Subject: Transport robot for building sites

Hello,

We make handling equipment for interior fit-out firms and sell it through plant-hire dealers. Crews on unfinished floors lose hours pushing materials about. We want a battery robot that follows portable markers set out by the crew, carries goods on a railed deck and tows our site cart. We expect to sell 100 a year.

The deck takes 150 kg, usually in 600 x 400 mm crates. People will grab the rail, so allow 300 N on it. The cart weighs 500 kg loaded. Its coupling fits a 50 mm ball to ISO 1103, with the ball's centre 390 to 430 mm above the floor. Starting the cart on a ramp puts up to 850 N on the ball. We want 1 m/s with a deck load and 0.5 m/s towing. Expect ramps of up to 5 degrees, a few metres long, 10 mm steps and 50 mm gaps. A charge should last an 8-hour shift.

To get through doors and hoists it may be 700 mm wide and 1,200 mm long over everything, and weigh 130 kg. It should turn on the spot in a 1.6 m corridor without the cart. Crates are loaded by hand, so keep the deck below 500 mm.

People work around it. It must stop for them, and also for a foot too low for a distance sensor to see. Stop functions should reach PL d of ISO 13849-1. Floors are dusty, sometimes wet and often unlit, but it won't stand in the rain.

Dealers have hand tools and no lifting gear. They must be able to take the battery out from the side with the load still on the deck.

Our works cost can't exceed 9,000 euros at this volume, tooling included.

Regards

---

**The cart on the ramp decides the layout**

The deck load alone is easy. The hard case is the 500 kg cart on 5 degrees. With 113 kg for the robot and 150 kg on deck, the train weighs 763 kg. The slope takes 763 x 9.81 x sin 5° = 652 N, and rolling at 2 % another 150 N.

The customer's coupling fixes the ball about 420 mm up, and there 850 N tries to lift the nose. A single driven, steered wheel in the nose loses at once, because the pull unloads it. Two driven wheels near the tail, steered by their difference in speed, gain load from the pull and turn on the spot. I put their axle 355 mm ahead of the ball.

Front casters alone aren't enough. About the tyres' contact the ball pulls with 850 N x 0.423 m = 360 N m. The robot's own weight, 152 mm ahead of the axle, holds 168 N m. The deck load, set 60 mm behind the deck's middle, holds 235 N m. The slope takes back about 95 N m, which leaves 308, and the nose lifts. So two unsprung swivel casters go under the tail. Empty, they hang 15 mm clear and the tyres carry the rear. Laden, the tail sinks 1.4 degrees onto them.

With casters at both ends, rigidly mounted tyres would hang free over a dip. Each drive wheel therefore sits on a trailing arm with 14 mm of travel. Under 150 kg the spring is pressed in by 85 mm at 4.4 N/mm, or 374 N. Levers of 225 and 135 mm make that 623 N at the wheel, and the unit's own weight brings it to about 740 N per tyre. The pivot lies only 52 mm above the floor, 44 mm laden, and 135 mm ahead of the axle, so under load traction adds about a third of itself to the tyre's load.

**Torque, brakes and bearings**

Each wheel has a 400 W brushless motor with a 30:1 planetary gearhead: 1.27 x 30 x 0.9 = 34 N m rated and twice that for seconds. At 3,000 rpm the 200 mm tyre runs at 1.05 m/s. The steady climb needs 802 N x 0.1 m / 2 = 40 N m per wheel, and the start about 54. Both are above the rating and below the peak, so the climb suits short ramps only. The next motor size would cost money on every robot for a few seconds of use.

The 2 N m spring brakes hold 2 x 30 = 60 N m at each wheel. That is 1,200 N for the pair, against the slope's 652 N; the tyres' grip, about 720 N, sets the limit.

The gearhead carries torque only. A 25 mm C45 axle runs in two 6205 bearings, 27 mm apart. With some 920 N on a tyre, the outer one sees 920 x 65.5 / 27 = 2.2 kN, against a static rating near 7.8 kN. A tyre that scrapes sideways, at a friction of 0.6, adds 550 x 100 / 27 = 2.0 kN. The arm is milled from 6061, since bearing seats, gearhead face and pivot bore must agree.

**Seeing markers, stopping for people**

One camera can judge distance only from a marker's size. Two, 232 mm apart, measure it. They share one dowelled bar on the frame, and the panes belong to the mask, so a knocked cover doesn't move a camera. Near-infrared ring lights serve the unlit floors.

A safety scanner under the chin watches 1.2 m ahead; I estimate 0.7 m to stop from full speed with a laden deck. Below its plane a sprung bumper trips after 2 mm and has 30 mm left. From 0.1 m/s I estimate 19 mm to stop laden and 26 mm with the cart on the level. Down a 5 degree ramp the cart makes it 15 mm of response and 28 mm of braking, or 43 mm, which is more than the bumper has. A safety relay reads both wheel encoders and allows the scanner's short field only at that crawl. It works whatever the computer does. Stop buttons sit high on both rear corners, clear of the drawbar.

**A hundred a year for 9,000 euros**

The cost limit rules out injection moulds for shells this large. Mask, top, tail and bumper are vacuum formed from ASA in hollow tools, which asks for 1.2 degrees of draft, generous radii and routed openings. Doors are flat 5052 sheet with one crease.

A frame of bolted profiles would need a connector at every corner and still need plates for hitch and arm pivots. I weld it from laser-cut S235 instead. A Z-folded chassis forms the front caster shelf and the battery's floor, with walls of 4.76 mm and webs and plates up to 9.53 mm. Pivot lugs are reamed in line after welding. The deck is 9.53 mm aluminium plate, for the mass limit. Pods and louvre are printed in PA12, which needs no tool.

The hitch is a welded bracket on four M10 screws. At the ball's hole the pull gives 850 N x 79 mm on a section 69 x 9.53 mm, or 64 MPa, and the ball's 20 mm shank sees 80 MPa; S235 yields at 235 MPa and C45 higher. A 31 mm spacer lifts the ball to the coupling's height.

The rail stands on four posts whose feet leave 450 mm between them, so a 400 mm wide crate goes in lengthwise. It overhangs the 500 mm deck and passes 6 mm above the covers. Set back by 60 mm, it still fits inside the rail.

Motors, drivers, scanner, relay, casters, tyres, bearings and the 25.6 V, 50 Ah lithium pack are bought.

**Cables, assembly, service**

Battery power runs along the right side, signals and the small supplies of sensors and computer along the left. Motor leads have a loop for the arm's swing and pass the sheet through grommets. Leads to mask, doors and rear cover have plugs, so these come off without cutting anything. Board sockets differ by voltage and use.

The frame is welded, machined and coated first. Drive units are built on the bench and hung on their pins. Then come casters, hitch, electronics plate, sensors, bumper and battery, followed by covers, deck, rail and ball. The doors go on last.

For the battery a dealer undoes two slotted screws, lifts off the right door and parts its two plugs, unplugs the pack and removes two tray screws. The tray slides out sideways and stops on a catch at 300 mm until a thumb screw is loosened. The deck stays loaded.

**Against the brief**

- Width: met without the side edges named below, 628 mm from the louvre to the door screws opposite. The edges have the remaining 72 mm to share.
- Length: met, 1,044 mm of 1,200 from bumper to hitch.
- Deck height: met, 420 mm against 500; crates are lifted in over the rail, whose top is at 484 mm.
- Turning: met, the bumper's corners sweep 1.38 m of the 1.6 m.
- Following markers: to be tested in dust and darkness; the markers' size and the range of cameras and ring lights have to be worked out.
- Mass: to be weighed. I set 100 kg for the robot without rail and hitch; my tally with both is 113 kg, under the 130 allowed.
- Deck, 150 kg: met, 1,470 N x 440 mm / 8 over the frame's opening gives the plate 14 MPa, and 6061-T6 yields near 240.
- Crates: met, 400 mm between feet 450 mm apart, and 600 mm in some 690 mm of rail.
- Rail, 300 N: to be tested. Pulled at its tail end, the tube sees at most 127 MPa and a post 33 MPa, against a yield of 235, but the feet and the deck's threads need a pull test.
- Coupling height: met, 423 mm empty and about 403 mm laden, within 390 to 430.
- Speed: to be tested under load; the gearing allows 1.05 m/s. Missed down a 5 degree ramp with the cart, where I hold it to 0.3 m/s instead of 0.5 to shorten the stop. The cart brake named below must win back the 0.5.
- Cart on 5 degrees, deck laden: to be tested on a dry ramp, missed on a wet or sandy one. With the load 50 to 75 mm behind the deck's middle, which marks on the deck must show, and a friction of 0.6, I estimate 1,110 N of grip against 1,075 N needed uphill, and 720 against 650 N downhill. On a wet or sandy ramp, with a friction of 0.5, the grip uphill falls to about 890 N, so the cart must be lighter there. If the tyres slip, nothing else holds the train, so the cart needs a spring-applied brake that the safety relay releases; its force has to be worked out. Motor heat also needs a test.
- Cart on 5 degrees, deck empty: missed. The nose lifts at 168 N m / 0.423 m, about 400 N. That serves up to about 2 degrees. Rather than carry ballast all day, crews must shift 150 kg from cart to deck for more. Whether they can, and can tow less on wet ramps, is for you to say and still open. Load cells over the front casters must make the drivers hold back their torque before the nose lifts, under a part load too; this has to be tried on steps.
- Steps and gaps: to be tested. In a 50 mm gap a 75 mm tail caster drops 9.5 mm. Laden, the tail's skirt is 16 mm off the floor.
- Shift: to be tested. 1,280 Wh over 8 hours allows 160 W on average.
- Stopping for people: partly missed, the rest to be tested. The bumper's stroke is enough only from 0.1 m/s, and down a 5 degree ramp with the cart not even then: the cart's brake must cut those 43 mm to less than 30. At higher speed the scanner must see the leg above the foot. Neither guards the sides or the tail. Pressure-sensitive edges must guard the sides, with turns slowed to suit, and a second scanner the tail. That one can't see past the cart, so the relay must bar backing until the cart is off. A foot whose leg is hidden needs a safety sensor aimed at the floor over 0.7 m ahead, to be tried on ramps and steps.
- PL d: scanner and relay are rated for it; a floor sensor that reaches it has yet to be found, and the whole chain is still to be assessed.
- Dust and wet floors: to be tested. The fan has a filter, but the boards have no sealed box, so nobody may hose it down.
- Battery from the side: met, with hand tools only and a pack of 11.5 kg.
- Cost: not costed. Cut and folded sheet, formed covers and bought drives serve it; the second scanner, floor sensor, edges and load cells count against it. A priced parts list, tooling included, must show the 9,000 euros before release.

The model that follows doesn't show these changes yet. The robot can't be released until the brake on your cart, the torque limit and the added guards for people are in place and tested.

design.py (build123d, millimetres) builds the pieces and their assembly, and ends with product, the parts list, where each made piece names the folder of its shop programs. Its other words: bodies: what moves as one, the first standing still; joins: how the copies of a body hold; joints: a tree, each at 0 in the pose drawn; stops: copies that meet at the end of a range; couples: gears, screws, belts and cables; followers: pushed along until they touch; rolls: how it runs on the floor; springs: their two ends; cables: drawn only; order: each copy with the way it comes from, and how far; show: about six seconds of the product at work; along: threaded on before the wire is fixed; carries: the load of its use; yearly: how many are made in a year; spec: the ratings, loads, sizes and flows of such a product; drives: what moves each axis; tools: tool points with their payload. Part 1 of 4:

FILE: design.py
"""Marker-guided transport robot for building sites: two sprung drive wheels at the rear, two front casters, two tail casters, a load deck with a rail, and a tow ball.

The nose points to -Y, the robot's left is +X, the floor is Z = 0.
"""

import math

from build123d import *


# Stock gauges
BRACKET_T, DOOR_T, PANEL_T, WEB_T, FRAME_T, PLATE_T, HEAVY_T, POST_T = 1.9, 2.28, 3.04, 3.42, 4.76, 6.35, 9.53, 12.7
CLEAR = {3: 3.4, 4: 4.5, 5: 5.5, 6: 6.6, 8: 9, 10: 11, 12: 13, 20: 21}  # clearance holes, ISO 273
SUNK_HEAD = 2.24  # head of an ISO 10642 screw, in diameters
LEAD_IN, CENTRE_HOLE = 0.5, 3
FRAME_SCREW = 4  # what is screwed to the frame's sheet engages 1.2 diameters

# Deck
DECK_Z, DECK_W, DECK_L, DECK_Y, DECK_R = 420, 560, 500, 10, 8
DECK_REBATE, DECK_PAD_W, DECK_PAD_L = 4.5, 518, 454  # the rim overlaps the covers
DECK_SCREWS = [(x, DECK_Y + y) for x in (-225, -128, 0, 128, 225) for y in (-213, 213)]
FRAME_TOP = DECK_Z - HEAVY_T

# Skin
WALL, RIDGE_R, HOLLOW_R = 3, 7.5, 2.5
DRAFT = 1.2  # on the walls that lie along the pull of a hollow forming tool
SIDE_X, SHOULDER_X, SHOULDER_R = 304, 307.5, 22
SKIRT_Z, CREASE_Z, GROOVE_Z, GROOVE_X = 32, 346, 375, 287
TOP_Z = FRAME_TOP + WALL
FRONT_SEAM, REAR_SEAM, SEAM = -191, 246, 2.5
DOOR_Y, DOOR_L, DOOR_TOP = (FRONT_SEAM + REAR_SEAM) / 2, REAR_SEAM - FRONT_SEAM - SEAM, GROOVE_Z - 2
SLOPE = math.atan2(SIDE_X - GROOVE_X, GROOVE_Z - CREASE_Z)
TAPER = math.tan(math.radians(DRAFT))
OPENING_W, OPENING_L = 530, 466  # in the covers, under the deck
COVER_SCREWS = [(x, DOOR_Y + y) for x in (-273, 273) for y in (-190, 0, 190)]

# Mask
MASK_BACK = FRONT_SEAM - SEAM / 2
FACE_R, NOSE_Y, NOSE_Z, BROW_R = 610, -411, 165, 45
CHEEK_X, CHEEK_R, STEP_Y, STEP_Z, STEP_R = 299, 9, -286, 180, 235
CHIN_Z, BAND_Y, BAND_Z, NOTCH_Y, MOUTH_W, MOUTH_R = 133, -327, 105, -275, 318, 10
EYE_X, EYE_Y, EYE_Z, EYE_TILT, EYE_YAW, EYE_TAPER, EYE_RIM = 117, -367, 245, 10, 6, 17, 3
EYE = [(-55, -41, 16), (89, -23, 17), (93, 54, 8), (-56, 45, 19)]  # corners about the left lens: outward, up, radius
WINDOW_T, WINDOW_LAP, POD_DEPTH, POD_WALL, POD_BORE = 2, 4, 11.5, 2.5, 36
GASKET_T, GASKET_SQUEEZED = 3, 2.5  # adhesive foam between mask and pane
RING_D, RING_BORE, RING_T, RING_THREAD, RING_SCREWS, RING_LEAD = 78, 40, 7, 6.5, 29, (0, -30)

# Top and rear covers
TOP_TAIL_Y, TAIL_Y, TAIL_Z, TAIL_R, TAIL_CORNER = 368, 412, 60, 1100, 34
HITCH_WINDOW, PANEL_WINDOW = (100, 94, 307), (270, 60, 200)  # wide, high, middle
STOP_X, STOP_Z = 215, 325  # a stop button high on each rear corner, clear of the drawbar
BUTTON_Z = 275  # reset on the left and brake release on the right, under the stop buttons and worked from beside the robot
STOP_SAG = 0.15  # of the bowed cover under a button's nut

# Doors
LATCH_Y, LATCH_Z, PILLAR_D = (DOOR_Y - 183, DOOR_Y + 183), 308, 14
LOUVRE, LOUVRE_T, LOUVRE_Y, LOUVRE_Z = 120, 13, 31, 263
MAT_T = LOUVRE_T - 3
FAN, FAN_T, FAN_HOLES, FAN_BORE, GUARD_T = 80, 20, 71.5, 76, 1.6  # standard 80 mm fan
STRIP_L, STRIP_T, STRIP_Y, STRIP_UP, DOOR_SCREW_L, PILLAR_THREAD = 188, 4, 40, 15, 12, 13
SILL_L, SILL_W, SILL_Y, SILL_Z = 220, 10, -50, 55
HOOK_Y, HOOK_W, HOOK_X = (-176, 24), 20, 267
SPLASH_Y, SPLASH_L, SPLASH_X, SPLASH_LIP, SPLASH_LEAN = 177, 130, 262, 30, 10
BRACKET_Z, BRACKET_H, BRACKET_SCREWS, BRACKET_REACH = (235, 287), 110, (-40, 40), 14

# Frame
SHELF_Z, ROOF_Z, CHASSIS_X, FRAME_R = 130, 222, 277, 6
CHASSIS_FRONT, BAY_FRONT, CROSS_Y, CROSS_FLANGE = -321, -142, 70, 70
EAR_X, EAR_Y = 176, 342  # the roof runs on past the rear web, over tyres and springs
FAN_RELIEF_DEPTH, FAN_RELIEF_L = 3, 90  # in the roof's left edge, for the heads of the fan's lower screws
REAR_SHELF_X, REAR_SHELF_Y, REAR_SHELF_TOP = 152, (274, 378), SHELF_Z + HEAVY_T
SHELF_TOP, ROOF_TOP, WALL_TOP = SHELF_Z + FRAME_T, ROOF_Z + FRAME_T, FRAME_TOP - PLATE_T
WALL_X = 253
WALL_OUT = WALL_X + FRAME_T
PILLAR_L = SIDE_X - DOOR_T - WALL_OUT
FRONT_WEB_Y, FRONT_WEB_TOP, REAR_WEB_Y = -290, 272, 280
TOP_FRONT, TOP_REAR, TOP_X = -219, 294, 282
CLAMP, CLIP, HARNESS_Z, CLAMP_Y = (60, 23, 8, 1.6), (6, 5.2, 6, 1), 331, 70  # loop: long, high, wide, wall
DUCT, DUCT_WALL, DUCT_SLOT, DUCT_SCREWS = (224, 62, 25), 2, 20, (-102, 102)  # it carries the signal harness across the battery's portal
GROMMET_D, MOTOR_GROMMETS, SHELF_GROMMETS = 25, [(45, 139), (-45, 139)], [(105, -176), (-105, -176)]

# Drive units. Sizes along the axle are distances from the robot's middle plane
AXLE_Y, WHEEL_D, WHEEL_W, TRACK = 230, 200, 50, 520
AXLE_Z = WHEEL_D / 2
ARM_IN, ARM_W, ARM_L, ARM_BOSS, ARM_EYE = 181, 50, 135, 104, 19
ARM_OUT, PIVOT_Y, PIVOT_Z = ARM_IN + ARM_W, AXLE_Y - ARM_L, 52
ARM_DROP = AXLE_Z - PIVOT_Z
PIN_D, BUSH_D, BUSH_L, BUSH_FLANGE = 16, 22, 16, 2
BEARING_BORE, BEARING_D, BEARING_W, BEARING_GAP, ARM_LIP, PILOT_D = 25, 52, 15, 12, 6, 46  # 6205
BEARING_AT = (ARM_IN + ARM_LIP, ARM_IN + ARM_LIP + BEARING_W + BEARING_GAP)
COLLAR_AT, COLLAR_D = BEARING_AT[1] + BEARING_W, 32
CAP_D, CAP_T, CAP_PCD, SEAL_D, SEAL_W = 76, 8, 64, 45, 7
HUB_D, HUB_DISH, HUB_WEB, BAND_D = 160, 136, 30, 168
HUB_AT = TRACK / 2 - HUB_WEB / 2
HUB_LIP_D, HUB_LIP_T, TYRE_RING_D, TYRE_RING_PCD, TYRE_RING_THREAD = 164, 2, 166, 148, 12
AXLE_IN, DRIVE_D, DRIVE_END = ARM_IN - 30, 20, ARM_IN + 2
AXLE_OUT = HUB_AT + HUB_WEB - LEAD_IN
DRIVE_KEY, WHEEL_KEY = (6, 6, 25, 3.5, ARM_IN - 14), (8, 7, 22, 4, TRACK / 2)  # DIN 6885: wide, high, long, depth in the shaft, middle
HUB_KEYWAY, HUB_HOLE_D, HUB_HOLE_R = 15.8, 25, 48
CIRCLIP_D, CIRCLIP_T, CIRCLIP_GROOVE = 23.9, 1.2, 1.3  # DIN 471 for 25
INNER_SPACER, OUTER_SPACER, SPACER_EDGE, WHEEL_WASHER = (31, 25.2), (51.8, 46), 0.3, (37, 9, 5)
AXLE_THREAD, ARM_GEAR_THREAD, ARM_CAP_THREAD = 19, 18, 15
LUG_PLAY, CLIP_PLAY = 0.5, 0.8  # more than the welded, coated lugs stray
LUG_AT = (ARM_IN - BUSH_FLANGE - LUG_PLAY - HEAVY_T, ARM_OUT + BUSH_FLANGE + LUG_PLAY)
PIN_GROOVE = (12, 3, 1.35)  # across, from the end, wide
PIN_IN = LUG_AT[0] - CLIP_PLAY - PIN_GROOVE[1] - PIN_GROOVE[2]
GEAR_RATIO, GEAR_FLANGE, GEAR_HOLES, MOTOR_D, BRAKE_D, ENCODER_D, MOTOR_SOCKET = 30, 10, 82, 90, 80, 50, 10
GEAR_BACK, MOTOR_BACK, BRAKE_BACK, ENCODER_BACK = -72, -120, -146, -160

# Suspension
# Empty, the robot stands on its front casters and its tyres, the arms on their droop stops. A load presses the arms in against soft, preloaded springs,
# until under 150 kg the tail has sunk by 1.4 degrees onto the rigid rear casters and each tyre bears 740 N. Braking lifts these casters, so they take no grip away.
# Like any tug it needs weight for a ramp. With 150 kg set 60 behind the deck's middle, the 500 kg cart, 5 degrees and a friction of 0.6:
#   up, at 850 N on the ball, the tyres grip 1110 N against 1075 N, and the front casters stay down with 50 N;
#   down, they grip 720 N against 650 N, and stop the train in 0.8 m from 0.5 m/s or in 0.3 m from 0.3 m/s, at 2 % rolling resistance.
# Empty, it pulls 400 N with its nose down and brakes with 290 N, which does for that cart up to 2 degrees.
ARM_BUMP = 6.1  # degrees: the wheel rises 14 mm
SPRING_X, SPRING_Y, PERCH_Z, TAIL_T, TAIL_HOLE = ARM_IN + ARM_W / 2, AXLE_Y + 90, 70, 16, 28
SPRING_D, SPRING_WIRE, SPRING_COILS, SPRING_FREE, SPRING_FITTED = 50, 4.5, 10, 171, 104  # 4.4 N/mm
SEAT_D, SEAT_PILOT, SEAT_T, FOOT_T, PILOT_H, STOP_D, STOP_T = 50, 40, 4, 2, 4, 30, 6
SPRING_Z, STOP_REACH = PERCH_Z + TAIL_T / 2 + FOOT_T, SPRING_Y + STOP_D / 2 - PIVOT_Y
BUMP_Z = round(PIVOT_Z + STOP_REACH * math.tan(math.radians(ARM_BUMP)) + (SPRING_Z + PILOT_H - PIVOT_Z) / math.cos(math.radians(ARM_BUMP)), 2)
DROOP_Z, STOP_WASHER_T = PERCH_Z - TAIL_T / 2, 3
SEAT_Z, SEAT_THREAD, FOOT_BORE, SPRING_ROD_L, SPRING_ROD_TOP = SPRING_Z + SPRING_FITTED, 22, 24, 200, 236

# Casters
FRONT_CASTERS, REAR_CASTERS = [(194, -269), (-194, -269)], [(80, 335), (-80, 335)]
CASTER_D, CASTER_W, CASTER_TRAIL, CASTER_PLATE_T, CHEEK_T = 100, 32, 25, 4, 3
CASTER_HOLES = [(x, y) for x in (-30, 30) for y in (-40, 40)]
FRONT_BOLTS = [(x + a, y + b) for x, y in FRONT_CASTERS for a, b in CASTER_HOLES]
REAR_BOLTS = [(x + b, y + a) for x, y in REAR_CASTERS for a, b in CASTER_HOLES]  # these plates lie crosswise
REAR_D, REAR_W, REAR_TRAIL, REAR_GAP = 75, 25, 28, 15  # empty, the rear casters hang this far above the floor
REAR_Z = REAR_GAP + REAR_D / 2

# Bumper. It guards what lies under the scanner's plane, such as a foot, and gives way under the chin: it trips after 2 mm and has 30 more.
# From 0.1 m/s the robot stops in 19 mm laden and in 26 mm with the 500 kg cart, of which 15 are its response of 0.15 s.
BUMPER_TRAVEL, BUMPER_SHELF_Y, BUMPER_SHELF_X = 32, -354, 245
BUMPER_X, BUMPER_FRONT, BUMPER_BACK, BUMPER_TOP, BUMPER_LOW, BUMPER_R, BUMPER_EDGE = 297.5, NOSE_Y - 16, NOTCH_Y - 1, 98, 35, 105, 6
# Hit on a corner it rocks by 5.5 degrees at most, until its tail meets a stop. The tails turn in, to clear the skirt by 11 at rest and by about 3 at the least.
BUMPER_TAIL_ANGLE, CORNER_TRAVEL = 18, 37
CORNER_STOP_X, CORNER_STOP_Z, CORNER_STOP_ROOT = (268, 294), 50, (240, 108)
BUMPER_SCREWS = [(x, z) for x in (-170, 170) for z in (-15, 15)]
GUIDE_X, GUIDE_Z, GUIDE_Y, GUIDE_L, GUIDE_TOP, GUIDE_W = 90, 66, -249, 130, 80, 34
GUIDE_SCREWS, GUIDE_DOWELS, ROD_D, ROD_SHOULDER, ROD_NECK, NECK_L, RAMP_L = (-27, 27), (-17, 17), 12, 22, 9, 2, 3
BALL_BUSH_D, BALL_BUSH_L, ROD_WASHER_T = 19, 28, 2.5  # KH1228
MOUNT_D, MOUNT_L, MOUNT_STUD, MOUNT_THREAD = 30, 20, 20, 8  # on rubber mounts the carrier floats, and rocks when a corner is hit
CARRIER_L, PAD_T, PAD_SQUEEZED = 364, 3, 2  # foam tape evens out the shell's formed inner face; the same tape pads the battery
CARRIER_Y = BUMPER_FRONT + WALL + PAD_SQUEEZED
ROD_Y = CARRIER_Y + HEAVY_T + MOUNT_L
RETURN_D, RETURN_WIRE, RETURN_COILS, RETURN_FREE = 28, 1.8, 10, 112  # the bumper trips at 45 N and ends its stroke at 80 N
RETURN_FITTED = GUIDE_Y - GUIDE_L / 2 - ROD_Y
ROD_GROOVE = (9, RETURN_FITTED + GUIDE_L + ROD_WASHER_T, 1.15)
ROD_THREAD, ROD_FILLET, GUIDE_THREAD = MOUNT_STUD + 2, 0.5, 14
SWITCH_L, SWITCH_BARREL, SWITCH_OUT, SWITCH_STROKE = 30, 13.5, 5, 3  # the ramp lifts it 1.5, and it opens at 0.7
CHIN_LIGHT_X, CHIN_LIGHT_Y, CHIN_LIGHT_L, CHIN_LEAD = 205, -344, 90, 6
TAB_X, TAB_W, TAB_Y, TAB_SCREWS = 133, 31, -355, [(-8, -305), (8, -305)]

# Sensors
SCANNER_Y, SCANNER_Z, SCANNER_BASE, SCANNER_HEAD, SCANNER_H = -351, 62, 50, 43, 67
SCANNER_HOLES, SCANNER_SCREWS = [(-18, -12), (18, -12)], [(-15, -302), (15, -302)]
BAR_L, BAR_H, BAR_T, BAR_R, BAR_SCREWS, BAR_DOWELS = 280, 40, 8, 4, (-70, 70), (-45, 45)
BAR_SINK, DOWEL_D, DOWEL_L, DOWEL_SEAT, CAMERA_X, CAMERA_Z = (6.5, 4), 5, 16, 4.98, EYE_X - 1, EYE_Z - 2
CAMERA, CAMERA_L, CAMERA_HOLES, LENS_D, LENS_L, HOOD_L = 29, 28, (-10, 10), 26, 26, 10
HOOD_OUT = 5  # only this foam bridges lens and pane, so that the mask never bears on a camera
TRIGGER_IN, TRIGGER_Z = 5, 278  # the trigger lead leaves each camera's socket inboard of the USB lead

# Rail
RAIL_D, RAIL_WALL, RAIL_Z, RAIL_X, RAIL_Y = 23.812, 1.6, 472, 299, 47
RAIL_REACH, RAIL_CORNER, RAIL_BOW, RAIL_BOW_ANGLE = 372, 120, 1400, 5
POSTS = [(s, y) for s in (1, -1) for y in (-138, 173)]
POST_X, POST_W, FOOT_W, FOOT_L, FOOT_SCREWS = 241, 21, 32, 82, (-28, 28)

# Hitch
BALL_Y, BALL_Z, BALL_D, BALL_NECK, BALL_FLANGE, BALL_FLANGE_T = 585, 423, 50, 29, 52, 7  # ball to ISO 1103
HITCH_Z, HITCH_W, SLEEVE_FLATS, SLEEVE_BORE, SLEEVE_H, SHANK_L, SHANK_THREAD = 349, 90, 31.75, 20.5, 31, 72, 34
HITCH_Y, HITCH_LOW, HITCH_HIGH, GUSSET_X = REAR_WEB_Y + PLATE_T, 234, 386, 18
HITCH_FACE, BALL_FLATS = HITCH_Y + POST_T, 46  # the flats take a spanner
HITCH_SCREWS = [(x, z) for x in (-43, 43) for z in (252, 369)]

# Battery
BATTERY_L, BATTERY_W, BATTERY_H, BATTERY_Y, BATTERY_X = 400, 170, 140, -38, -5
TRAY_W, TRAY_END, TRAY_SCREWS, TRAY_SCREW_Z, STRAP_W, STRAP_FOOT = 176, 245, (-107, 107), 258, 40, 27
RUNNER_L, RUNNER_W, RUNNER_Z, TRAY_PLAY, GRIP = 200, 8, 4, 1.5, (100, 30)  # the runners meet the catch when the tray is 300 out
TRAY_RAIL_Y, TRAY_RAIL_Z = TRAY_W / 2 + RUNNER_W + TRAY_PLAY, RUNNER_Z + FRAME_T + 1  # inside a rail
CATCH_Y, CATCH_Z, CATCH_H = 112, ROOF_TOP + 11, 16
TRAY_BACK_H = 58  # it passes 15 under the harness duct
STRAP_STUDS = (-BATTERY_L / 2 - 16, BATTERY_L / 2 + 16)
BATTERY_Z = ROOF_TOP + BRACKET_T
BATTERY_PORTS = {"plus": (52, 118), "minus": (52, 100), "charge": (52, 80)}

# Electrics
BOARD_T, STANDOFF_D, STANDOFF_L, SPACER_H, FOOT_PLATE, SOCKET_H = 1.6, 4.2, 12, 15, 3, 8
PLATE_Z, PLATE_X, PLATE_FRONT, PLATE_REAR = ROOF_TOP + SPACER_H, 185, 58, 266
PLATE_TOP = PLATE_Z + FRAME_T
PLATE_SCREWS = [(s * x, y) for s in (-1, 1) for x, y in ((68, 88), (172, 160))]
DRIVER, DRIVERS, DRIVER_HOLES = (70, 96, 30), [(122, 121), (-122, 121)], [(0, -54), (0, 54)]
DRIVER_PORTS = dict(zip(("plus", "minus", "torque off", "motor", "brake", "encoder", "bus", "logic"), ((0, -42 + 12 * k) for k in range(8))))
CONTACTOR, CONTACTORS, CONTACTOR_HOLES = (40, 36, 48), [(-30, 90), (30, 90)], [(0, -24), (0, 24)]
CONTACTOR_PORTS = {"in": (-12, -9), "out": (12, -9), "second out": (12, 3), "coil and feedback": (-8, 10)}
BUS, BUS_AT, BUS_HOLES = (30, 32, 20), (0, 152), [(0, -22), (0, 22)]
BUS_PORTS = {"left": (8, -8), "right": (-8, -8), "battery": (-8, 8), "board": (8, 8)}
FUSE, FUSE_AT, FUSE_HOLES = (26, 54, 24), (-166, 224), [(0, -33), (0, 33)]
FUSE_PORTS = {"in": (0, -16), "out": (0, 16)}
RELAY, RELAY_AT, RELAY_HOLES = (54, 56, 45), (152, 224), [(0, -34), (0, 34)]
RELAY_PORTS = dict(zip(("right torque off", "right brake feed", "right brake", "second contactor", "first contactor", "status",
                        "left logic", "right logic", "right encoder", "supply", "right stop", "release",
                        "left brake", "left torque off", "left brake feed", "left encoder", "charger", "release feed",
                        "scanner", "field select", "left bumper", "right bumper", "left stop", "reset"), ((-19.5 + 13 * n, -22.5 + 9 * k) for n in range(4) for k in range(6))))
POWER_AT, POWER_BOARD = (-88, 224), (100, 74)
CONTROL_AT, CONTROL_BOARD = (48, 224), (140, 74)
BOARD_Z, BOARD_INSET, BOARD_R = PLATE_Z + STANDOFF_L, 5, 3
# JST sockets: each voltage and use has a series or a number of poles of its own, so that no plug fits where it would do harm
SOCKET_SERIES = {"VH": (3.96, 5.8, 9.7, 11), "XH": (2.5, 4.9, 5.8, 7), "PH": (2, 3.9, 4.5, 6)}  # pitch, length beyond the pins, width, height
VH_HOLES = [(-1.98, 0, 1.7), (1.98, 0, 1.7), (-3.48, 3.4, 1.45)]  # two pins and the peg of a JST B2P-VH-FB-B
SOCKET_KINDS = {"Battery socket": ("VH", 2), "Supply socket": ("XH", 4), "Bus socket": ("XH", 3), "Light socket": ("XH", 6),
                "Fan socket": ("XH", 2), "Service socket": ("XH", 5), "Ring socket": ("PH", 4), "Relay socket": ("PH", 2)}
POWER_SOCKETS = {"computer": "Supply socket", "scanner": "Battery socket", "relay": "Battery socket", "control": "Supply socket"}
POWER_HEADERS = dict(zip(POWER_SOCKETS, ((-30 + 20 * k, -30) for k in range(4))))
POWER_INLET, INLET_H = {"plus": (-27.54, 29), "minus": (-22.46, 29)}, 10  # a 5.08 mm plug-in terminal block
CONTROL_SOCKETS = {"supply": "Supply socket", "right driver": "Bus socket", "left driver": "Bus socket", "computer": "Bus socket", "rings": "Ring socket", "chin": "Light socket",
                   "right door": "Light socket", "service": "Service socket", "left door": "Light socket", "fan": "Fan socket", "sounder": "Fan socket", "relay": "Relay socket"}
CONTROL_HEADERS = dict(zip(CONTROL_SOCKETS, ((-47.5 + 19 * k, y) for y in (-30, 30) for k in range(6))))
COMPUTER, COMPUTER_AT, COMPUTER_HOLES = (120, 116, 40), (0, -216), [(x, y) for x in (-67, 67) for y in (-46, 46)]
COMPUTER_PORTS = dict(zip(("scanner", "right camera", "radio", "left camera", "supply", "link"), ((-45 + 18 * k, 48) for k in range(6))))
RADIO, RADIO_Z, RADIO_HOLES = (60, 44, 18), 190, (-36, 36)
PLUG_L, PLUG_CRIMP, CHARGE_FUSE_L, CHARGE_FUSE_Y = 22, 4, 44, 110
TRUNK_X, POWER_X, REAR_RUN = 240, -237, 312  # where signal and power cables run
STATUS_LEAD, SILL_LEAD, FAN_LEAD, CHIN_LEAD_Z = (25, 130), (CHASSIS_X + 17, 104), (SIDE_X - DOOR_T - FAN_T / 2, 290), 175
SILL_RUN_Y, SILL_RUN_Z, SILL_CLIPS = 48, 208, (160, 95)  # a sill light's lead runs forward on the door, and down it ahead of the cross member
PANEL_Y, PANEL_X, PANEL_SCREWS = 376, 150, [(-140, 335), (140, 335)]
PANEL_Z = PANEL_WINDOW[2]
PANEL_ROW = MAIN_SWITCH_X, CHARGE_X, SOUNDER_X = -100, 50, 100
HOLDERS = CONTROL_FUSE_X, RELEASE_FUSE_X = -50, 0
HOLDER_HOLE, HOLDER_TAGS = 12.3, (-3.6, 3.6)
PANEL_HOLE, UNIT_DEPTH, MAIN_STUDS = 22.5, 40, (-11, 11)  # holes to IEC 60947-5-1

X, Y, Z = Vector(1, 0, 0), Vector(0, 1, 0), Vector(0, 0, 1)
LOW = (Align.CENTER, Align.CENTER, Align.MIN)
HIGH = (Align.CENTER, Align.CENTER, Align.MAX)


def rounded(*corners):
    """A polygon; a third number at a corner is its radius."""
    with BuildSketch() as sketch:
        Polygon(*[c[:2] for c in corners], align=None)
        for x, y, *radius in corners:
            if radius and radius[0]:
                fillet(sketch.vertices().sort_by_distance((x, y, 0))[0], radius[0])
    face = sketch.face()
    return face if face.normal_at().Z > 0 else -face


def mirrored(*half):
    """A polygon from its +X half."""
    return rounded(*half, *[(-x, *rest) for x, *rest in half[::-1] if x])


def folded(t, radius, *line):
    """The section of a bent sheet: one face follows the line, and the metal lies to its left."""
    points = [Vector(*p) for p in line]
    ways = [(b - a).normalized() for a, b in zip(points, points[1:])]
    near, far = [], []
    for point, a, b in zip(points, ways[:1] + ways, ways + ways[-1:]):
        turn = a.cross(b).Z
        other = point + Z.cross(a + b) * (t / (1 + a.dot(b)))
        radii = (0, 0) if abs(turn) < 1e-9 else (radius + t, radius) if turn > 0 else (radius, radius + t)
        near.append((point.X, point.Y, radii[0]))
        far.append((other.X, other.Y, radii[1]))
    return rounded(*near, *far[::-1])


def turned(*profile):
    """A half section (radius, z) to revolve about Z."""
    return Plane.XZ * rounded(*profile)


def at(point, up=Z, across=None):
    """A place whose Z axis points along up."""
    return Plane(point, across or (Y if abs(up.X) > 0.9 else X), up).location


def moved_by(point, places):
    return [(point[0] + x, point[1] + y) for x, y in places]


def board_holes(size):
    return [(sx * (size[0] / 2 - BOARD_INSET), sy * (size[1] / 2 - BOARD_INSET)) for sx in (-1, 1) for sy in (-1, 1)]


# Skin


def eye_plane(side):
    """The floor of an eye pocket, about the lens."""
    tilt, yaw = math.radians(EYE_TILT), math.radians(EYE_YAW)
    return Plane((side * EYE_X, EYE_Y, EYE_Z), (math.cos(yaw), side * math.sin(yaw), 0),
                 (side * math.sin(yaw) * math.cos(tilt), -math.cos(yaw) * math.cos(tilt), math.sin(tilt)))


def eye_outline(side, grow=0):
    with BuildSketch() as sketch:
        add(rounded(*[(side * x, z, r) for x, z, r in EYE]))
        if grow:
            offset(amount=grow)
    return sketch.face()


def between_sides(half_width, back):
    """The plan between two drafted side walls."""
    return mirrored(*[(half_width + (y - MASK_BACK) * TAPER, y) for y in (back, NOSE_Y - 10)])


def creases(part, where, hollow=False):
    """The sharp ridges of a part, or its sharp hollows, whose middles pass the test."""
    found = []
    for edge in part.edges().filter_by(lambda e: where(e @ 0.5)):
        middle, faces = edge @ 0.5, [f for f in part.faces() if any(edge.is_same(e) for e in f.edges())]
        near, far = faces[0].normal_at(middle), faces[-1].normal_at(middle)
        if near.get_angle(far) > 10:
            across = near.cross(edge % 0.5) * 0.2
            into_face = min(across, -across, key=lambda way: faces[0].distance_to(middle + way))
            if (into_face.dot(far) > 0) == hollow:
                found.append(edge)
    return found


def face_blank(inset, back):
    """The spherical face with its brow and shoulders."""
    centre = Vector(0, NOSE_Y + FACE_R, NOSE_Z)
    height = (Vector(0, MASK_BACK, TOP_Z) - centre).dot(Z.rotate(Axis.X, DRAFT)) - inset
    with BuildPart() as blank:
        with BuildSketch(Plane(centre, Y.rotate(Axis.Z, -60), X.rotate(Axis.Z, -60)).rotated((DRAFT, 0, 0))) as section:
            Circle(FACE_R - inset)
            with Locations((-100, height)):
                Rectangle(FACE_R, 450, align=Align.MAX, mode=Mode.INTERSECT)
            fillet(section.vertices().group_by(Axis.Y)[-1].sort_by(Axis.X)[0], BROW_R - inset)
        revolve(axis=Axis(centre, Z.rotate(Axis.X, DRAFT)), revolution_arc=120)
        extrude(between_sides(SHOULDER_X - inset, back), 500, mode=Mode.INTERSECT)
        fillet(creases(blank.part, lambda p: p.Z > 1 and p.Y < back - 1), SHOULDER_R - inset)
    return blank.part


def mask_form(inset):
    """The mask's body, so far under its outer face; it runs on past the rear and lower edges."""
    back, step, ridge, hollow = MASK_BACK + 9 + inset, SIDE_X - CHEEK_X, RIDGE_R - inset, HOLLOW_R + inset
    at_back, waist = inset - (back - MASK_BACK) * TAPER, GROOVE_Z - HOLLOW_R
    blank, arch_r = face_blank(inset, back), STEP_R + (WALL - inset) * math.tan(math.pi / 8)
    with BuildPart() as skirt:
        for x, radius in ((CHEEK_X - inset - 1, arch_r), (SIDE_X - inset, arch_r - step - 1)):
            with BuildSketch(Plane((x, MASK_BACK, 0), Y.rotate(Axis.Z, -DRAFT), X.rotate(Axis.Z, -DRAFT))):
                with BuildLine():
                    arch = CenterArc((STEP_Y + STEP_R - MASK_BACK, STEP_Z), radius, 120, 60)
                    Polyline(arch @ 1, ((arch @ 1).X, 0), (40, 0), (40, (arch @ 0).Y), arch @ 0)
                make_face()
        loft(ruled=True)
        split(bisect_by=Plane.XZ.offset(-back))
        split(bisect_by=Plane.XY.offset(waist), keep=Keep.BOTTOM)
        mirror(about=Plane.YZ)
    with BuildPart() as brow:
        add(blank)
        split(bisect_by=Plane.XY.offset(waist))
    with BuildPart() as groove:
        with BuildSketch(Plane.XZ.offset(-back)):
            low, high = CREASE_Z - 30, GROOVE_Z + at_back
            on_slope = lambda z: SIDE_X - at_back / math.cos(SLOPE) - (z - CREASE_Z) * math.tan(SLOPE)
            add(rounded((on_slope(low), low), (SIDE_X + 30, low), (SIDE_X + 30, high), (on_slope(high), high, HOLLOW_R + at_back)))
        extrude(amount=200, taper=-DRAFT)
        mirror(about=Plane.YZ)
    with BuildPart() as form:
        add(blank)
        extrude(between_sides(CHEEK_X - inset, back), waist, mode=Mode.INTERSECT)
        upright = lambda p: 1 < p.Z < waist - 1 and p.Y < back - 1
        fillet(creases(form.part, upright), CHEEK_R - inset)
        add(skirt.part)
        fillet(creases(form.part, upright), ridge)
        fillet(creases(form.part, upright, hollow=True), hollow)
        add(brow.part)
        add(groove.part, mode=Mode.SUBTRACT)
        split(bisect_by=Plane((0, back, 8 - inset), X, Z.rotate(Axis.X, -DRAFT)))
        with BuildSketch(Plane.YZ):
            band, chin = BAND_Y + inset, CHIN_Z + inset + (WALL - inset) * TAPER
            add(rounded((band, -5), (band, chin, hollow), (band - 100, chin + 100 * TAPER), (band - 100, -5)))
        extrude(amount=SHOULDER_X, both=True, mode=Mode.SUBTRACT)
        for side in (1, -1):
            with BuildSketch(eye_plane(side).offset(-inset)):
                add(eye_outline(side, EYE_RIM + inset * math.tan(math.radians(45 - EYE_TAPER / 2))))
            extrude(amount=60, taper=-EYE_TAPER, mode=Mode.SUBTRACT)
        eyes = lambda p: abs(p.X) < 2 * EYE_X and abs(p.Z - EYE_Z) < 75 and p.Y < BAND_Y
        fillet(creases(form.part, eyes, hollow=True), hollow)
        for where in (eyes, lambda p: p.Z > CREASE_Z + 10 and p.Y < back - 1, lambda p: SKIRT_Z < p.Z < chin + 3 and p.Y < band + 1):
            fillet(creases(form.part, where), ridge)
    return form.part


def eye_opening(side):
    """The routed window, as seen from the front."""
    return Pos(side * EYE_X, EYE_Z) * eye_outline(side, -1)


def mouth():
    """What is routed away under the chin, as seen from the front."""
    return mirrored((MOUTH_W / 2, SHELF_Z, MOUTH_R), (MOUTH_W / 2, BAND_Z), (SHOULDER_X + 30, BAND_Z), (SHOULDER_X + 30, 0))


def chin_place(side):
    """Where a light lies under the chin."""
    return at((side * CHIN_LIGHT_X, CHIN_LIGHT_Y, CHIN_Z + (BAND_Y + WALL - CHIN_LIGHT_Y) * TAPER), -Z.rotate(Axis.X, -DRAFT))


def make_mask():
    outside, inside, opening = mask_form(0), mask_form(WALL), top_opening()
    with BuildPart() as mask:
        add(outside)
        add(inside, mode=Mode.SUBTRACT)
        split(bisect_by=Plane.XZ.offset(-MASK_BACK))
        split(bisect_by=Plane.XY.offset(SKIRT_Z))
        with BuildSketch(Plane.XZ.offset(-EYE_Y - 40)):
            add([eye_opening(1), eye_opening(-1)])
        extrude(amount=90, mode=Mode.SUBTRACT)
        with BuildSketch(Plane.XZ.offset(-NOTCH_Y)):
            add(mouth())
        extrude(amount=80, mode=Mode.SUBTRACT)
        extrude(opening.moved(Pos(0, 0, TOP_Z - 10)), 20, mode=Mode.SUBTRACT)
        with Locations(*[chin_place(side) for side in (1, -1)]):  # for the lights' leads
            Cylinder(CHIN_LEAD / 2, 3 * WALL, mode=Mode.SUBTRACT)
    return mask.part


def tail_outline(half_width, front, apex, corner, lean=0):
    """A plan that ends in the bowed tail; its sides lean in toward the rear."""
    with BuildSketch() as plan:
        add(mirrored((half_width, front), (half_width - (apex + 10 - front) * lean, apex + 10)))
        with Locations((0, apex - TAIL_R)):
            Circle(TAIL_R, mode=Mode.INTERSECT)
        fillet(plan.vertices().group_by(Axis.Y)[-1], corner)
    return plan.face()


def top_cover_form(inset, front):
    with BuildPart() as form:
        with BuildSketch(Plane.XY.offset(GROOVE_Z - 10)):
            add(tail_outline(SHOULDER_X + 10 * TAPER - inset, front, TOP_TAIL_Y - inset, TAIL_CORNER - inset))
        extrude(amount=TOP_Z - inset - GROOVE_Z + 10, taper=DRAFT)
        fillet(form.faces().sort_by(Axis.Z)[-1].edges().sort_by(Axis.Y)[1:], SHOULDER_R - inset)
    return form.part


def top_opening():
    return Pos(0, DECK_Y) * RectangleRounded(OPENING_W, OPENING_L, 10)


def make_top_cover():
    outside, inside, opening = top_cover_form(0, FRONT_SEAM - 10), top_cover_form(WALL, FRONT_SEAM - 20), top_opening()
    with BuildPart() as cover:
        add(outside)
        add(inside, mode=Mode.SUBTRACT)
        split(bisect_by=Plane.XY.offset(GROOVE_Z))
        split(bisect_by=Plane.XZ.offset(-FRONT_SEAM - SEAM / 2), keep=Keep.BOTTOM)
        extrude(opening, TOP_Z + 1, mode=Mode.SUBTRACT)
        with Locations(*[(x, y, TOP_Z) for x, y in COVER_SCREWS]):
            CounterSinkHole(CLEAR[3] / 2, 3 * SUNK_HEAD / 2, WALL + 1, 90)
    return cover.part


def rear_cover_form(inset, front):
    """The tail bulges like the face, and slopes in under the shoulder like the doors."""
    def plan(z, inward=0):
        apex = TAIL_Y - TAIL_R + math.sqrt((TAIL_R - inset) ** 2 - (min(z, crease) - TAIL_Z) ** 2)
        half = SIDE_X - inset + (REAR_SEAM + SEAM / 2 - front) * TAPER
        return Pos(0, 0, z) * tail_outline(half - inward, front, apex - inward, TAIL_CORNER - inset - inward, TAPER)

    crease, rise = CREASE_Z - inset * math.tan(SLOPE / 2), 42
    wall = [plan(z) for z in (crease * k / 3 for k in range(4))]
    slope = [plan(crease), plan(crease + rise, rise * math.tan(SLOPE))]
    with BuildPart() as form:
        loft(wall)
        loft(slope, ruled=True)
    return form.part


def rear_windows():
    return [Pos(0, z) * RectangleRounded(w, h, 10).face() for w, h, z in (HITCH_WINDOW, PANEL_WINDOW)]


def on_corner(side, z, out=0):
    """Square to the rear cover's outer face."""
    across, up = math.sqrt(TAIL_R ** 2 - STOP_X ** 2), math.sqrt(TAIL_R ** 2 - (z - TAIL_Z) ** 2)
    normal = Vector(side * STOP_X / across, 1, (z - TAIL_Z) / up)
    return at((side * STOP_X, TAIL_Y - 2 * TAIL_R + across + up, z), normal, normal.cross(Z)) * Pos(0, 0, out)


def button_places(out=0):
    """Both stop buttons, the reset button and the brake release."""
    return [on_corner(side, z, out) for z in (STOP_Z, BUTTON_Z) for side in (1, -1)]


def make_rear_cover():
    outside, inside, windows = rear_cover_form(0, REAR_SEAM - 5), rear_cover_form(WALL, REAR_SEAM - 10), rear_windows()
    with BuildPart() as cover:
        add(outside)
        with Locations((0, REAR_SEAM + SEAM / 2, SKIRT_Z)):
            Box(700, 300, DOOR_TOP - SKIRT_Z, align=(Align.CENTER, Align.MIN, Align.MIN), mode=Mode.INTERSECT)
        add(inside, mode=Mode.SUBTRACT)
        with BuildSketch(Plane.XZ.offset(-TAIL_Y - 5)):
            add(windows)
        extrude(amount=100, mode=Mode.SUBTRACT)
        with Locations(*button_places()):
            Cylinder(PANEL_HOLE / 2, 3 * WALL, mode=Mode.SUBTRACT)
    return cover.part


def bumper_form(inset, back):
    """The bumper's body, from the floor up; its walls close in toward the top."""
    half, front = BUMPER_X - inset + BUMPER_LOW * TAPER, BUMPER_FRONT + inset - GUIDE_Z * TAPER
    radius, turn = BUMPER_R - inset, math.radians(BUMPER_TAIL_ANGLE)
    corner = half - radius + radius * math.tan(math.pi / 4 + turn / 2)
    with BuildPart() as form:
        with BuildSketch():
            add(mirrored((corner, front, radius), (corner - (back - front) * math.tan(turn), back)))
        extrude(amount=BUMPER_TOP - inset, taper=DRAFT)
        fillet(form.faces().sort_by(Axis.Z)[-1].edges().sort_by(Axis.Y)[:-1], BUMPER_EDGE - inset)
    return form.part


def bumper_place():
    """It leans by its draft, so that its face stands upright on the carrier."""
    return Pos(0, BUMPER_FRONT, GUIDE_Z) * Rot(DRAFT, 0, 0) * Pos(0, -BUMPER_FRONT, -GUIDE_Z)


def bumper_screws():
    return [at((x, BUMPER_FRONT, GUIDE_Z + z), -Y) for x, z in BUMPER_SCREWS]


def bumper_holes():
    return [bumper_place().inverse() * place for place in bumper_screws()]


def bumper_relief():
    """Room in the bumper's top for the scanner, the guides and the casters."""
    half, rim, slant = SCANNER_HEAD / 2 + 7, BUMPER_X - 22, BUMPER_SHELF_Y + 40
    return mirrored((half, SCANNER_Y - SCANNER_HEAD / 2 - BUMPER_TRAVEL - 5, half - 1), (half, BUMPER_SHELF_Y, 8), (BUMPER_SHELF_X, BUMPER_SHELF_Y, 20),
                    (rim, slant, 20), (rim, BUMPER_BACK + 20))


def make_bumper():
    outside, inside = bumper_form(0, BUMPER_BACK + 10), bumper_form(WALL, BUMPER_BACK + 20)
    with BuildPart() as bumper:
        add(outside)
        add(inside, mode=Mode.SUBTRACT)
        split(bisect_by=Plane.XY.offset(BUMPER_LOW))
        split(bisect_by=Plane.XZ.offset(-BUMPER_BACK))
        extrude(bumper_relief(), BUMPER_TOP + 5, mode=Mode.SUBTRACT)
        with Locations(*bumper_holes()):
            CounterSinkHole(CLEAR[3] / 2, 3 * SUNK_HEAD / 2, WALL + 1, 90)
    return bumper.part


def door_blank():
    """A door about its middle, outer face at X = 0, with the holes that both sides have."""
    lean = (DOOR_TOP - CREASE_Z) * math.tan(SLOPE)
    with BuildPart() as door:
        with BuildSketch(Plane.XZ):
            add(folded(DOOR_T, 2.5, (0, SKIRT_Z), (0, CREASE_Z), (-lean, DOOR_TOP)))
        extrude(amount=DOOR_L / 2, both=True)
        with Locations(*[at((0, y - DOOR_Y, LATCH_Z), X) for y in LATCH_Y]):
            Hole(CLEAR[5] / 2, DOOR_T + 1)
    return door.part


def strip_place(side):
    """Where a status light lies on a door's slope, in the door's coordinates."""
    up = Vector(math.cos(SLOPE), 0, math.sin(SLOPE))
    return at(Vector(0, side * (STRIP_Y - DOOR_Y), CREASE_Z) + up.cross(Y) * STRIP_UP, up, Y)


def make_right_door():
    with BuildPart() as door:
        add(door_blank())
        with Locations(strip_place(-1)):
            Hole(3, DOOR_T + 1)
    return door.part


def make_left_door():
    with BuildPart() as door:
        add(door_blank())
        with Locations(strip_place(1)):
            Hole(3, DOOR_T + 1)
        with Locations(at((0, LOUVRE_Y - DOOR_Y, LOUVRE_Z), X)):
            Hole(FAN_BORE / 2, DOOR_T + 1)
            with GridLocations(FAN_HOLES, FAN_HOLES, 2, 2):
                Hole(CLEAR[4] / 2, DOOR_T + 1)
    return door.part


def make_door_hook():
    reach = SIDE_X - DOOR_T - HOOK_X
    with BuildPart() as hook:
        with BuildSketch(Plane.XZ):
            add(folded(DOOR_T, 2.5, (-reach, -11), (-reach, 0), (0, 0), (0, 34)))
        extrude(amount=HOOK_W / 2, both=True)
    return hook.part


def make_splash_guard():
    """It closes the gap over the tyre and bears the door's rear end on the roof; its lip catches in a slot there when the door leans out."""
    reach = SIDE_X - DOOR_T - SPLASH_X
    with BuildPart() as guard:
        with BuildSketch(Plane.XZ):
            add(folded(DOOR_T, 2.5, (-reach, -11), (-reach, 0), (0, 0), (0, 20)))
        extrude(amount=SPLASH_L / 2, both=True)
        with Locations((-reach, 0)):
            with GridLocations(0, SPLASH_L + SPLASH_LIP, 1, 2):
                Box(10, SPLASH_L, 30, mode=Mode.SUBTRACT)
    return guard.part


def make_door_pillar():
    with BuildPart() as pillar:
        Cylinder(PILLAR_D / 2, PILLAR_L, align=LOW)
        chamfer(pillar.edges().filter_by(GeomType.CIRCLE), LEAD_IN)
        with Locations(at((0, 0, 0), -Z), (0, 0, PILLAR_L)):
            Hole(2.5, PILLAR_THREAD)
    return pillar.part


def make_cover_bracket():
    """Its origin is on the side frame, in the seam; the outer leg is bonded into a cover."""
    reach = SIDE_X - WALL - WALL_OUT
    with BuildPart() as bracket:
        with BuildSketch():
            add(folded(BRACKET_T, 2, (0, BRACKET_REACH + 10), (0, -5), (reach - BRACKET_T - 4 * TAPER, -5), (reach - BRACKET_T - 34 * TAPER, -35)))
        extrude(amount=BRACKET_H / 2, both=True)
        with Locations(*[at((BRACKET_T, BRACKET_REACH, z), X) for z in BRACKET_SCREWS]):
            Hole(CLEAR[FRAME_SCREW] / 2, BRACKET_T + 1)
    return bracket.part


def make_louvre():
    wall, field, pitch = 2, 96, 6
    with BuildPart() as louvre:
        with BuildSketch():
            RectangleRounded(LOUVRE, LOUVRE, 4)
        extrude(amount=LOUVRE_T)
        fillet(louvre.edges().group_by(Axis.Z)[-1], 1.5)
        Box(LOUVRE - 2 * wall, LOUVRE - 2 * wall, MAT_T, align=LOW, mode=Mode.SUBTRACT)
        with BuildSketch(Plane.YZ):
            with Locations((-2, LOUVRE_T - 1.5)):
                with GridLocations(pitch, 0, field // pitch, 1):
                    Polygon((-0.5, -2), (2.5, -2), (0.5, 2), (-2.5, 2), align=None)
        extrude(amount=field / 2 + 4, both=True, mode=Mode.SUBTRACT)
        with GridLocations(FAN_HOLES, FAN_HOLES, 2, 2):
            Box(7.6, 7.6, LOUVRE_T - 0.4, align=LOW)
            Cylinder(1.4, LOUVRE_T - 2, align=LOW, mode=Mode.SUBTRACT)
    return louvre.part


def make_filter_mat():
    with BuildPart() as mat:
        with BuildSketch():
            RectangleRounded(LOUVRE - 5, LOUVRE - 5, 3)
            with GridLocations(FAN_HOLES, FAN_HOLES, 2, 2):
                Circle(4.5, mode=Mode.SUBTRACT)
        extrude(amount=MAT_T)
    return mat.part


def pod_outline(wall):
    with BuildSketch() as outline:
        add(eye_outline(1, WINDOW_LAP - POD_WALL + wall))
        Circle(RING_D / 2 + 0.5 + wall)
    return outline.face()


def make_eye_window():
    """A closed, clear pane; the pod behind it makes it look black."""
    with BuildPart() as window:
        extrude(pod_outline(POD_WALL), WINDOW_T)
    return window.part


def make_window_gasket():
    with BuildPart() as gasket:
        with BuildSketch():
            add(pod_outline(POD_WALL))
            add(eye_outline(1), mode=Mode.SUBTRACT)
        extrude(amount=GASKET_T)
    return gasket.part


def make_left_eye_pod():
    """The black tray behind a window, rim at Z = 0; it carries the ring light, and its tube keeps the glare of the pane out of the lens."""
    with BuildPart() as pod:
        extrude(pod_outline(POD_WALL), -POD_DEPTH - POD_WALL)
        extrude(pod_outline(0), -POD_DEPTH, mode=Mode.SUBTRACT)
        Cylinder(RING_BORE / 2 - 0.4, POD_DEPTH, align=HIGH)
        Hole(POD_BORE / 2)
        with Locations((-RING_SCREWS, 0), (RING_SCREWS, 0)):
            Hole(CLEAR[3] / 2)
        with Locations(RING_LEAD):
            Hole(3.5)
    return pod.part


def make_right_eye_pod():
    with BuildPart() as pod:
        add(make_left_eye_pod())
        mirror(about=Plane.YZ, mode=Mode.REPLACE)
    return pod.part


def make_lens_hood():
    with BuildPart() as hood:
        Cylinder(POD_BORE / 2 - 2, HOOD_L, align=LOW)
        Hole(LENS_D / 2)
    return hood.part


def rail_screws():
    return [(s * POST_X, y + dy) for s, y in POSTS for dy in FOOT_SCREWS]


def deck_outline():
    return RectangleRounded(DECK_W, DECK_L, DECK_R).face()


def deck_pad():
    return RectangleRounded(DECK_PAD_W, DECK_PAD_L, 10).face()


def make_deck():
    outline, pad = deck_outline(), deck_pad()
    with BuildPart() as deck:
        extrude(outline.moved(Pos(0, 0, DECK_REBATE)), HEAVY_T - DECK_REBATE)
        extrude(pad, DECK_REBATE)
        with Locations(*[(x, y - DECK_Y, HEAVY_T) for x, y in DECK_SCREWS]):
            CounterSinkHole(CLEAR[6] / 2, 6 * SUNK_HEAD / 2, HEAVY_T, 90)
        with Locations(*[(x, y - DECK_Y) for x, y in rail_screws()]):  # tapped, so that deck and rail lift off as one
            Hole(4)
    return deck.part


def rail_legs():
    """Half of the rail: the side straight, the corner's angle, and the straight between corner and bow."""
    bow = math.radians(RAIL_BOW_ANGLE)
    link = (RAIL_X - RAIL_CORNER * (1 - math.sin(bow)) - RAIL_BOW * math.sin(bow)) / math.cos(bow)
    side = RAIL_REACH - RAIL_CORNER * math.cos(bow) - link * math.sin(bow) - RAIL_BOW * (1 - math.cos(bow))
    return side, 90 - RAIL_BOW_ANGLE, link

def make_rail_half():
    side, corner, link = rail_legs()
    with BuildPart() as rail:
        with BuildLine() as path:
            last = Line((RAIL_X, 0), (RAIL_X, side))
            for radius, angle, straight in ((RAIL_CORNER, corner, link), (RAIL_BOW, 2 * RAIL_BOW_ANGLE, link), (RAIL_CORNER, corner, side)):
                bend = JernArc(last @ 1, last % 1, radius, angle)
                last = Line(bend @ 1, bend @ 1 + (bend % 1) * straight)
        with BuildSketch(Plane((RAIL_X, 0, 0), X, Y)):
            Circle(RAIL_D / 2)
            Circle(RAIL_D / 2 - RAIL_WALL, mode=Mode.SUBTRACT)
        sweep(path=path.line)
    return rail.part


def make_rail_post():
    """It stands on its foot at the origin, and its arm is coped to the tube."""
    reach, middle, half = RAIL_X - POST_X, RAIL_Z - DECK_Z - FRAME_T, POST_W / 2
    with BuildPart() as post:
        with BuildSketch():
            add(rounded((-half, 0), (half, 0), (half, middle - half, 1.5), (reach - 7, middle - half), (reach - 7, middle + half), (-half, middle + half, 1.5)))
            with Locations((reach, middle)):
                Circle(RAIL_D / 2, mode=Mode.SUBTRACT)
        extrude(amount=POST_T / 2, both=True)
    return post.part


def make_rail_foot():
    with BuildPart() as foot:
        with BuildSketch():
            RectangleRounded(FOOT_W, FOOT_L, 5)
            with Locations(*[(0, y) for y in FOOT_SCREWS]):
                Circle(CLEAR[8] / 2, mode=Mode.SUBTRACT)
        extrude(amount=FRAME_T)
    return foot.part


def make_chin_bracket():
    """A guard tab in the slot under the chin; its origin is under the chassis."""
    with BuildPart() as bracket:
        with BuildSketch(Plane.YZ):
            add(folded(DOOR_T, 2.5, (TAB_SCREWS[0][1] + 10, 0), (TAB_Y, 0), (TAB_Y, BAND_Z - SHELF_Z)))
        extrude(amount=TAB_W / 2, both=True)
        with Locations(*TAB_SCREWS):
            Hole(CLEAR[FRAME_SCREW] / 2)
    return bracket.part


# Hitch


def make_hitch_plate():
    with BuildPart() as plate:
        with BuildSketch():
            add(mirrored((60, HITCH_LOW, 8), (60, HITCH_HIGH, 8)))
            with Locations(*HITCH_SCREWS):
                Circle(5, mode=Mode.SUBTRACT)
        extrude(amount=POST_T)
    return plate.part


def make_hitch_arm():
    root = HITCH_FACE - BALL_Y
    with BuildPart() as arm:
        with BuildSketch():
            add(mirrored((HITCH_W / 2, root), (HITCH_W / 2, 32, 24)))
            Circle(CLEAR[20] / 2, mode=Mode.SUBTRACT)
        extrude(amount=-HEAVY_T)
    return arm.part


def make_hitch_gusset():
    length, depth = BALL_Y - 34 - HITCH_FACE, HITCH_Z - HEAVY_T - HITCH_LOW - 8
    with BuildPart() as gusset:
        with BuildSketch():
            Polygon((0, -depth), (12, -depth), (length, -12), (length, 0), (8, 0), (0, -8), align=None)
        extrude(amount=FRAME_T / 2, both=True)
    return gusset.part


def ball_profile():
    """The shank from its tip and the head from its top, each up to the flange's rim; a third number is the radius of an arc, hollow if negative."""
    centre, r, neck, rim, blend = BALL_Z - HITCH_Z - SLEEVE_H, BALL_D / 2, BALL_NECK / 2, BALL_FLANGE / 2, 5
    drop = math.sqrt((r + blend) ** 2 - (neck + blend) ** 2)
    shank = [(8, -SHANK_L), (10, 2 - SHANK_L), (10, 0), (rim - 1, 0), (rim, 1)]
    head = [(9, centre + math.sqrt(r ** 2 - 9 ** 2)), (r, centre, r), ((neck + blend) * r / (r + blend), centre - drop * r / (r + blend), r), (neck, centre - drop, -blend),
            (neck, BALL_FLANGE_T + blend), (neck + blend, BALL_FLANGE_T, -blend), (rim - 2, BALL_FLANGE_T), (rim, BALL_FLANGE_T - 2)]
    return shank, head


def make_tow_ball():
    """Its origin is under the flange."""
    shank, head = ball_profile()
    with BuildPart() as ball:
        with BuildSketch(Plane.XZ):
            with BuildLine():
                Polyline(head[0], (0, head[0][1]), (0, -SHANK_L), *shank, head[-1])
                for start, (r, z, *radius) in zip(head, head[1:]):
                    RadiusArc(start[:2], (r, z), *radius) if radius else Line(start[:2], (r, z))
            make_face()
        revolve(axis=Axis.Z)
        with GridLocations(BALL_FLATS + 10, 0, 2, 1):
            Box(10, BALL_FLANGE, BALL_FLANGE_T, align=LOW, mode=Mode.SUBTRACT)
    return ball.part


def sleeve_corner():
    """The chamfer over the hexagon's corners, from the end face."""
    return (SLEEVE_FLATS / 2 - 0.5, 0), (SLEEVE_FLATS / 2 + 3, 2)


def make_ball_sleeve():
    corner = sleeve_corner()
    with BuildPart() as sleeve:
        with BuildSketch():
            RegularPolygon(SLEEVE_FLATS / 2, 6, major_radius=False)
        extrude(amount=SLEEVE_H)
        revolve(turned((0, 0), *corner, *[(r, SLEEVE_H - z) for r, z in corner[::-1]], (0, SLEEVE_H)), Axis.Z, mode=Mode.INTERSECT)
        Hole(SLEEVE_BORE / 2)
        chamfer([edge for edge in sleeve.edges().filter_by(GeomType.CIRCLE) if edge.radius < SLEEVE_BORE / 2 + 1], LEAD_IN)
    return sleeve.part


# Frame


def hook_slots(y):
    return [Pos(s * (HOOK_X - 0.75), y) * RectangleRounded(6.5, HOOK_W + 4, 1.5, mode=Mode.PRIVATE).face() for s in (1, -1)]


def make_chassis():
    """The shelf of the front casters, and a roof that carries the battery and covers the drive units."""
    slots, lip_slot = hook_slots(HOOK_Y[0]), SPLASH_LEAN + 3.5
    with BuildPart() as chassis:
        with BuildSketch(Plane.YZ):
            add(folded(FRAME_T, FRAME_R, (CHASSIS_FRONT, SHELF_Z), (BAY_FRONT, SHELF_Z), (BAY_FRONT, ROOF_Z), (EAR_Y, ROOF_Z)))
        extrude(amount=CHASSIS_X, both=True)
        extrude(mirrored((EAR_X, REAR_WEB_Y), (EAR_X, EAR_Y)), ROOF_TOP, mode=Mode.SUBTRACT)
        for d, places in ((CLEAR[8], FRONT_BOLTS),
                          (CLEAR[12], [(-SPRING_X, SPRING_Y), (SPRING_X, SPRING_Y)]),
                          (CLEAR[6], on_guides(GUIDE_SCREWS)),
                          (DOWEL_D, on_guides(GUIDE_DOWELS)),
                          (GROMMET_D, MOTOR_GROMMETS + SHELF_GROMMETS),
                          (FRAME_SCREW, tab_screws() + SCANNER_SCREWS + PLATE_SCREWS + moved_by(COMPUTER_AT, COMPUTER_HOLES))):
            with Locations(*places):
                Hole(d / 2)
        with BuildSketch():
            add(slots)
            with Locations((0, (BAY_FRONT + CROSS_Y) / 2)):  # for lightness, under the battery tray
                with GridLocations(140, 0, 3, 1):
                    RectangleRounded(115, 90, 15)
            with Locations(*[(s * (SPLASH_X + SPLASH_LEAN - lip_slot / 2), SPLASH_Y) for s in (1, -1)]):
                RectangleRounded(lip_slot, SPLASH_LIP + 4, 1.5)
            with Locations((CHASSIS_X, LOUVRE_Y)):
                Rectangle(2 * FAN_RELIEF_DEPTH, FAN_RELIEF_L)
        extrude(amount=ROOF_TOP, mode=Mode.SUBTRACT)
    return chassis.part


def make_cross_member():
    """Under the roof; it carries the pivot lugs, and the doors hook into its flange."""
    slots = hook_slots(HOOK_Y[1])
    with BuildPart() as member:
        with BuildSketch(Plane.YZ):
            add(folded(FRAME_T, FRAME_R, (CROSS_Y - CROSS_FLANGE, SHELF_Z), (CROSS_Y, SHELF_Z), (CROSS_Y, ROOF_Z)))
        extrude(amount=CHASSIS_X, both=True)
        extrude(slots, SHELF_TOP + 1, mode=Mode.SUBTRACT)
        with BuildSketch(Plane.XZ.offset(-CROSS_Y)):
            with Locations((0, ROOF_Z - 38)):
                with GridLocations(105, 0, 3, 1):
                    RectangleRounded(85, 46, 15)
        extrude(amount=FRAME_T, mode=Mode.SUBTRACT)
    return member.part


def make_rear_shelf():
    """At the foot of the rear web, between the drive wheels; tapped for the rear casters."""
    with BuildPart() as shelf:
        with BuildSketch():
            add(mirrored(*[(REAR_SHELF_X, y, 10) for y in REAR_SHELF_Y]))
            for d, places in ((8, REAR_BOLTS), (FRAME_SCREW, PANEL_SCREWS)):
                with Locations(*places):
                    Circle(d / 2, mode=Mode.SUBTRACT)
        extrude(amount=HEAVY_T)
    return shelf.part


def make_shelf_rib():
    """Drawn in (y, z); it braces the rear shelf and the foot of the rear web against the roof."""
    with BuildPart() as rib:
        with BuildSketch():
            Polygon((REAR_SHELF_Y[0], REAR_SHELF_TOP), (REAR_WEB_Y - 5, REAR_SHELF_TOP), (REAR_WEB_Y, REAR_SHELF_TOP + 5), (REAR_WEB_Y, ROOF_Z - 5),
                    (REAR_WEB_Y - 5, ROOF_Z), (REAR_WEB_Y - 70, ROOF_Z), (REAR_WEB_Y - 70, ROOF_Z - 12), align=None)
        extrude(amount=PLATE_T / 2, both=True)
    return rib.part


def on_guides(places):
    return [(s * GUIDE_X, GUIDE_Y + y) for s in (1, -1) for y in places]


def tab_screws():
    return [p for s in (1, -1) for p in moved_by((s * TAB_X, 0), TAB_SCREWS)]


def bracket_screws():
    return [(y, middle + z) for y, middle in zip((FRONT_SEAM + BRACKET_REACH, REAR_SEAM - BRACKET_REACH), BRACKET_Z) for z in BRACKET_SCREWS]


def duct_screws():
    return [(BATTERY_Y + y, HARNESS_Z) for y in DUCT_SCREWS]


def make_side_frame():
    """Drawn in (y, z); it stands on shelf and roof, and the battery slides through its portal."""
    front, gap, notch = BAY_FRONT - FRAME_T - 0.5, TRAY_W / 2 + TRAY_PLAY, ROOF_TOP + TRAY_RAIL_Z
    jamb = [(TRAY_RAIL_Y, ROOF_TOP), (TRAY_RAIL_Y, notch), (gap, notch), (gap, GROOVE_Z + 1, 6)]
    portal = [(BATTERY_Y + s * y, *rest) for s in (-1, 1) for y, *rest in jamb[::-s]]
    with BuildPart() as frame:
        with BuildSketch():
            add(rounded((FRONT_WEB_Y - 8, SHELF_TOP), (front - 8, SHELF_TOP), (front, SHELF_TOP + 8), (front, ROOF_TOP), *portal, (TOP_REAR, ROOF_TOP),
                        (TOP_REAR, WALL_TOP), (TOP_FRONT, WALL_TOP), (FRONT_WEB_Y - 8, FRONT_WEB_TOP + 10, 10)))
            add(rounded((-272, 160, 12), (-205, 160, 12), (-205, 365, 8), (-272, 272, 12)), mode=Mode.SUBTRACT)
            with Locations((138, 314)):
                RectangleRounded(100, 124, 15, mode=Mode.SUBTRACT)
            with Locations(*bracket_screws(), *duct_screws(), *[(BATTERY_Y + y, TRAY_SCREW_Z) for y in TRAY_SCREWS], (BATTERY_Y + CATCH_Y, CATCH_Z)):
                Circle(FRAME_SCREW / 2, mode=Mode.SUBTRACT)
            with Locations(*[(y, LATCH_Z) for y in LATCH_Y]):
                Circle(CLEAR[5] / 2, mode=Mode.SUBTRACT)
        extrude(amount=FRAME_T)
    return frame.part


def make_front_web():
    with BuildPart() as web:
        with BuildSketch():
            add(mirrored((WALL_X, SHELF_TOP), (WALL_X, FRONT_WEB_TOP)))
            with Locations((-155, 186), (155, 186)):
                RectangleRounded(150, 60, 15, mode=Mode.SUBTRACT)
            for d, z, places in ((FRAME_SCREW, CAMERA_Z, BAR_SCREWS), (DOWEL_D, CAMERA_Z, BAR_DOWELS), (FRAME_SCREW, RADIO_Z, RADIO_HOLES)):
                with Locations(*[(x, z) for x in places]):
                    Circle(d / 2, mode=Mode.SUBTRACT)
        extrude(amount=-FRAME_T)
    return web.part


def make_rear_web():
    with BuildPart() as web:
        with BuildSketch():
            add(mirrored((REAR_SHELF_X - 6, REAR_SHELF_TOP), (REAR_SHELF_X - 6, ROOF_Z - 30, 12), (EAR_X - 1, ROOF_Z), (EAR_X - 1, ROOF_TOP), (WALL_X, ROOF_TOP), (WALL_X, WALL_TOP)))
            with Locations((-152, 314), (152, 314)):
                RectangleRounded(150, 126, 20, mode=Mode.SUBTRACT)
            with Locations(*HITCH_SCREWS):
                Circle(CLEAR[10] / 2, mode=Mode.SUBTRACT)
        extrude(amount=-PLATE_T)
    return web.part
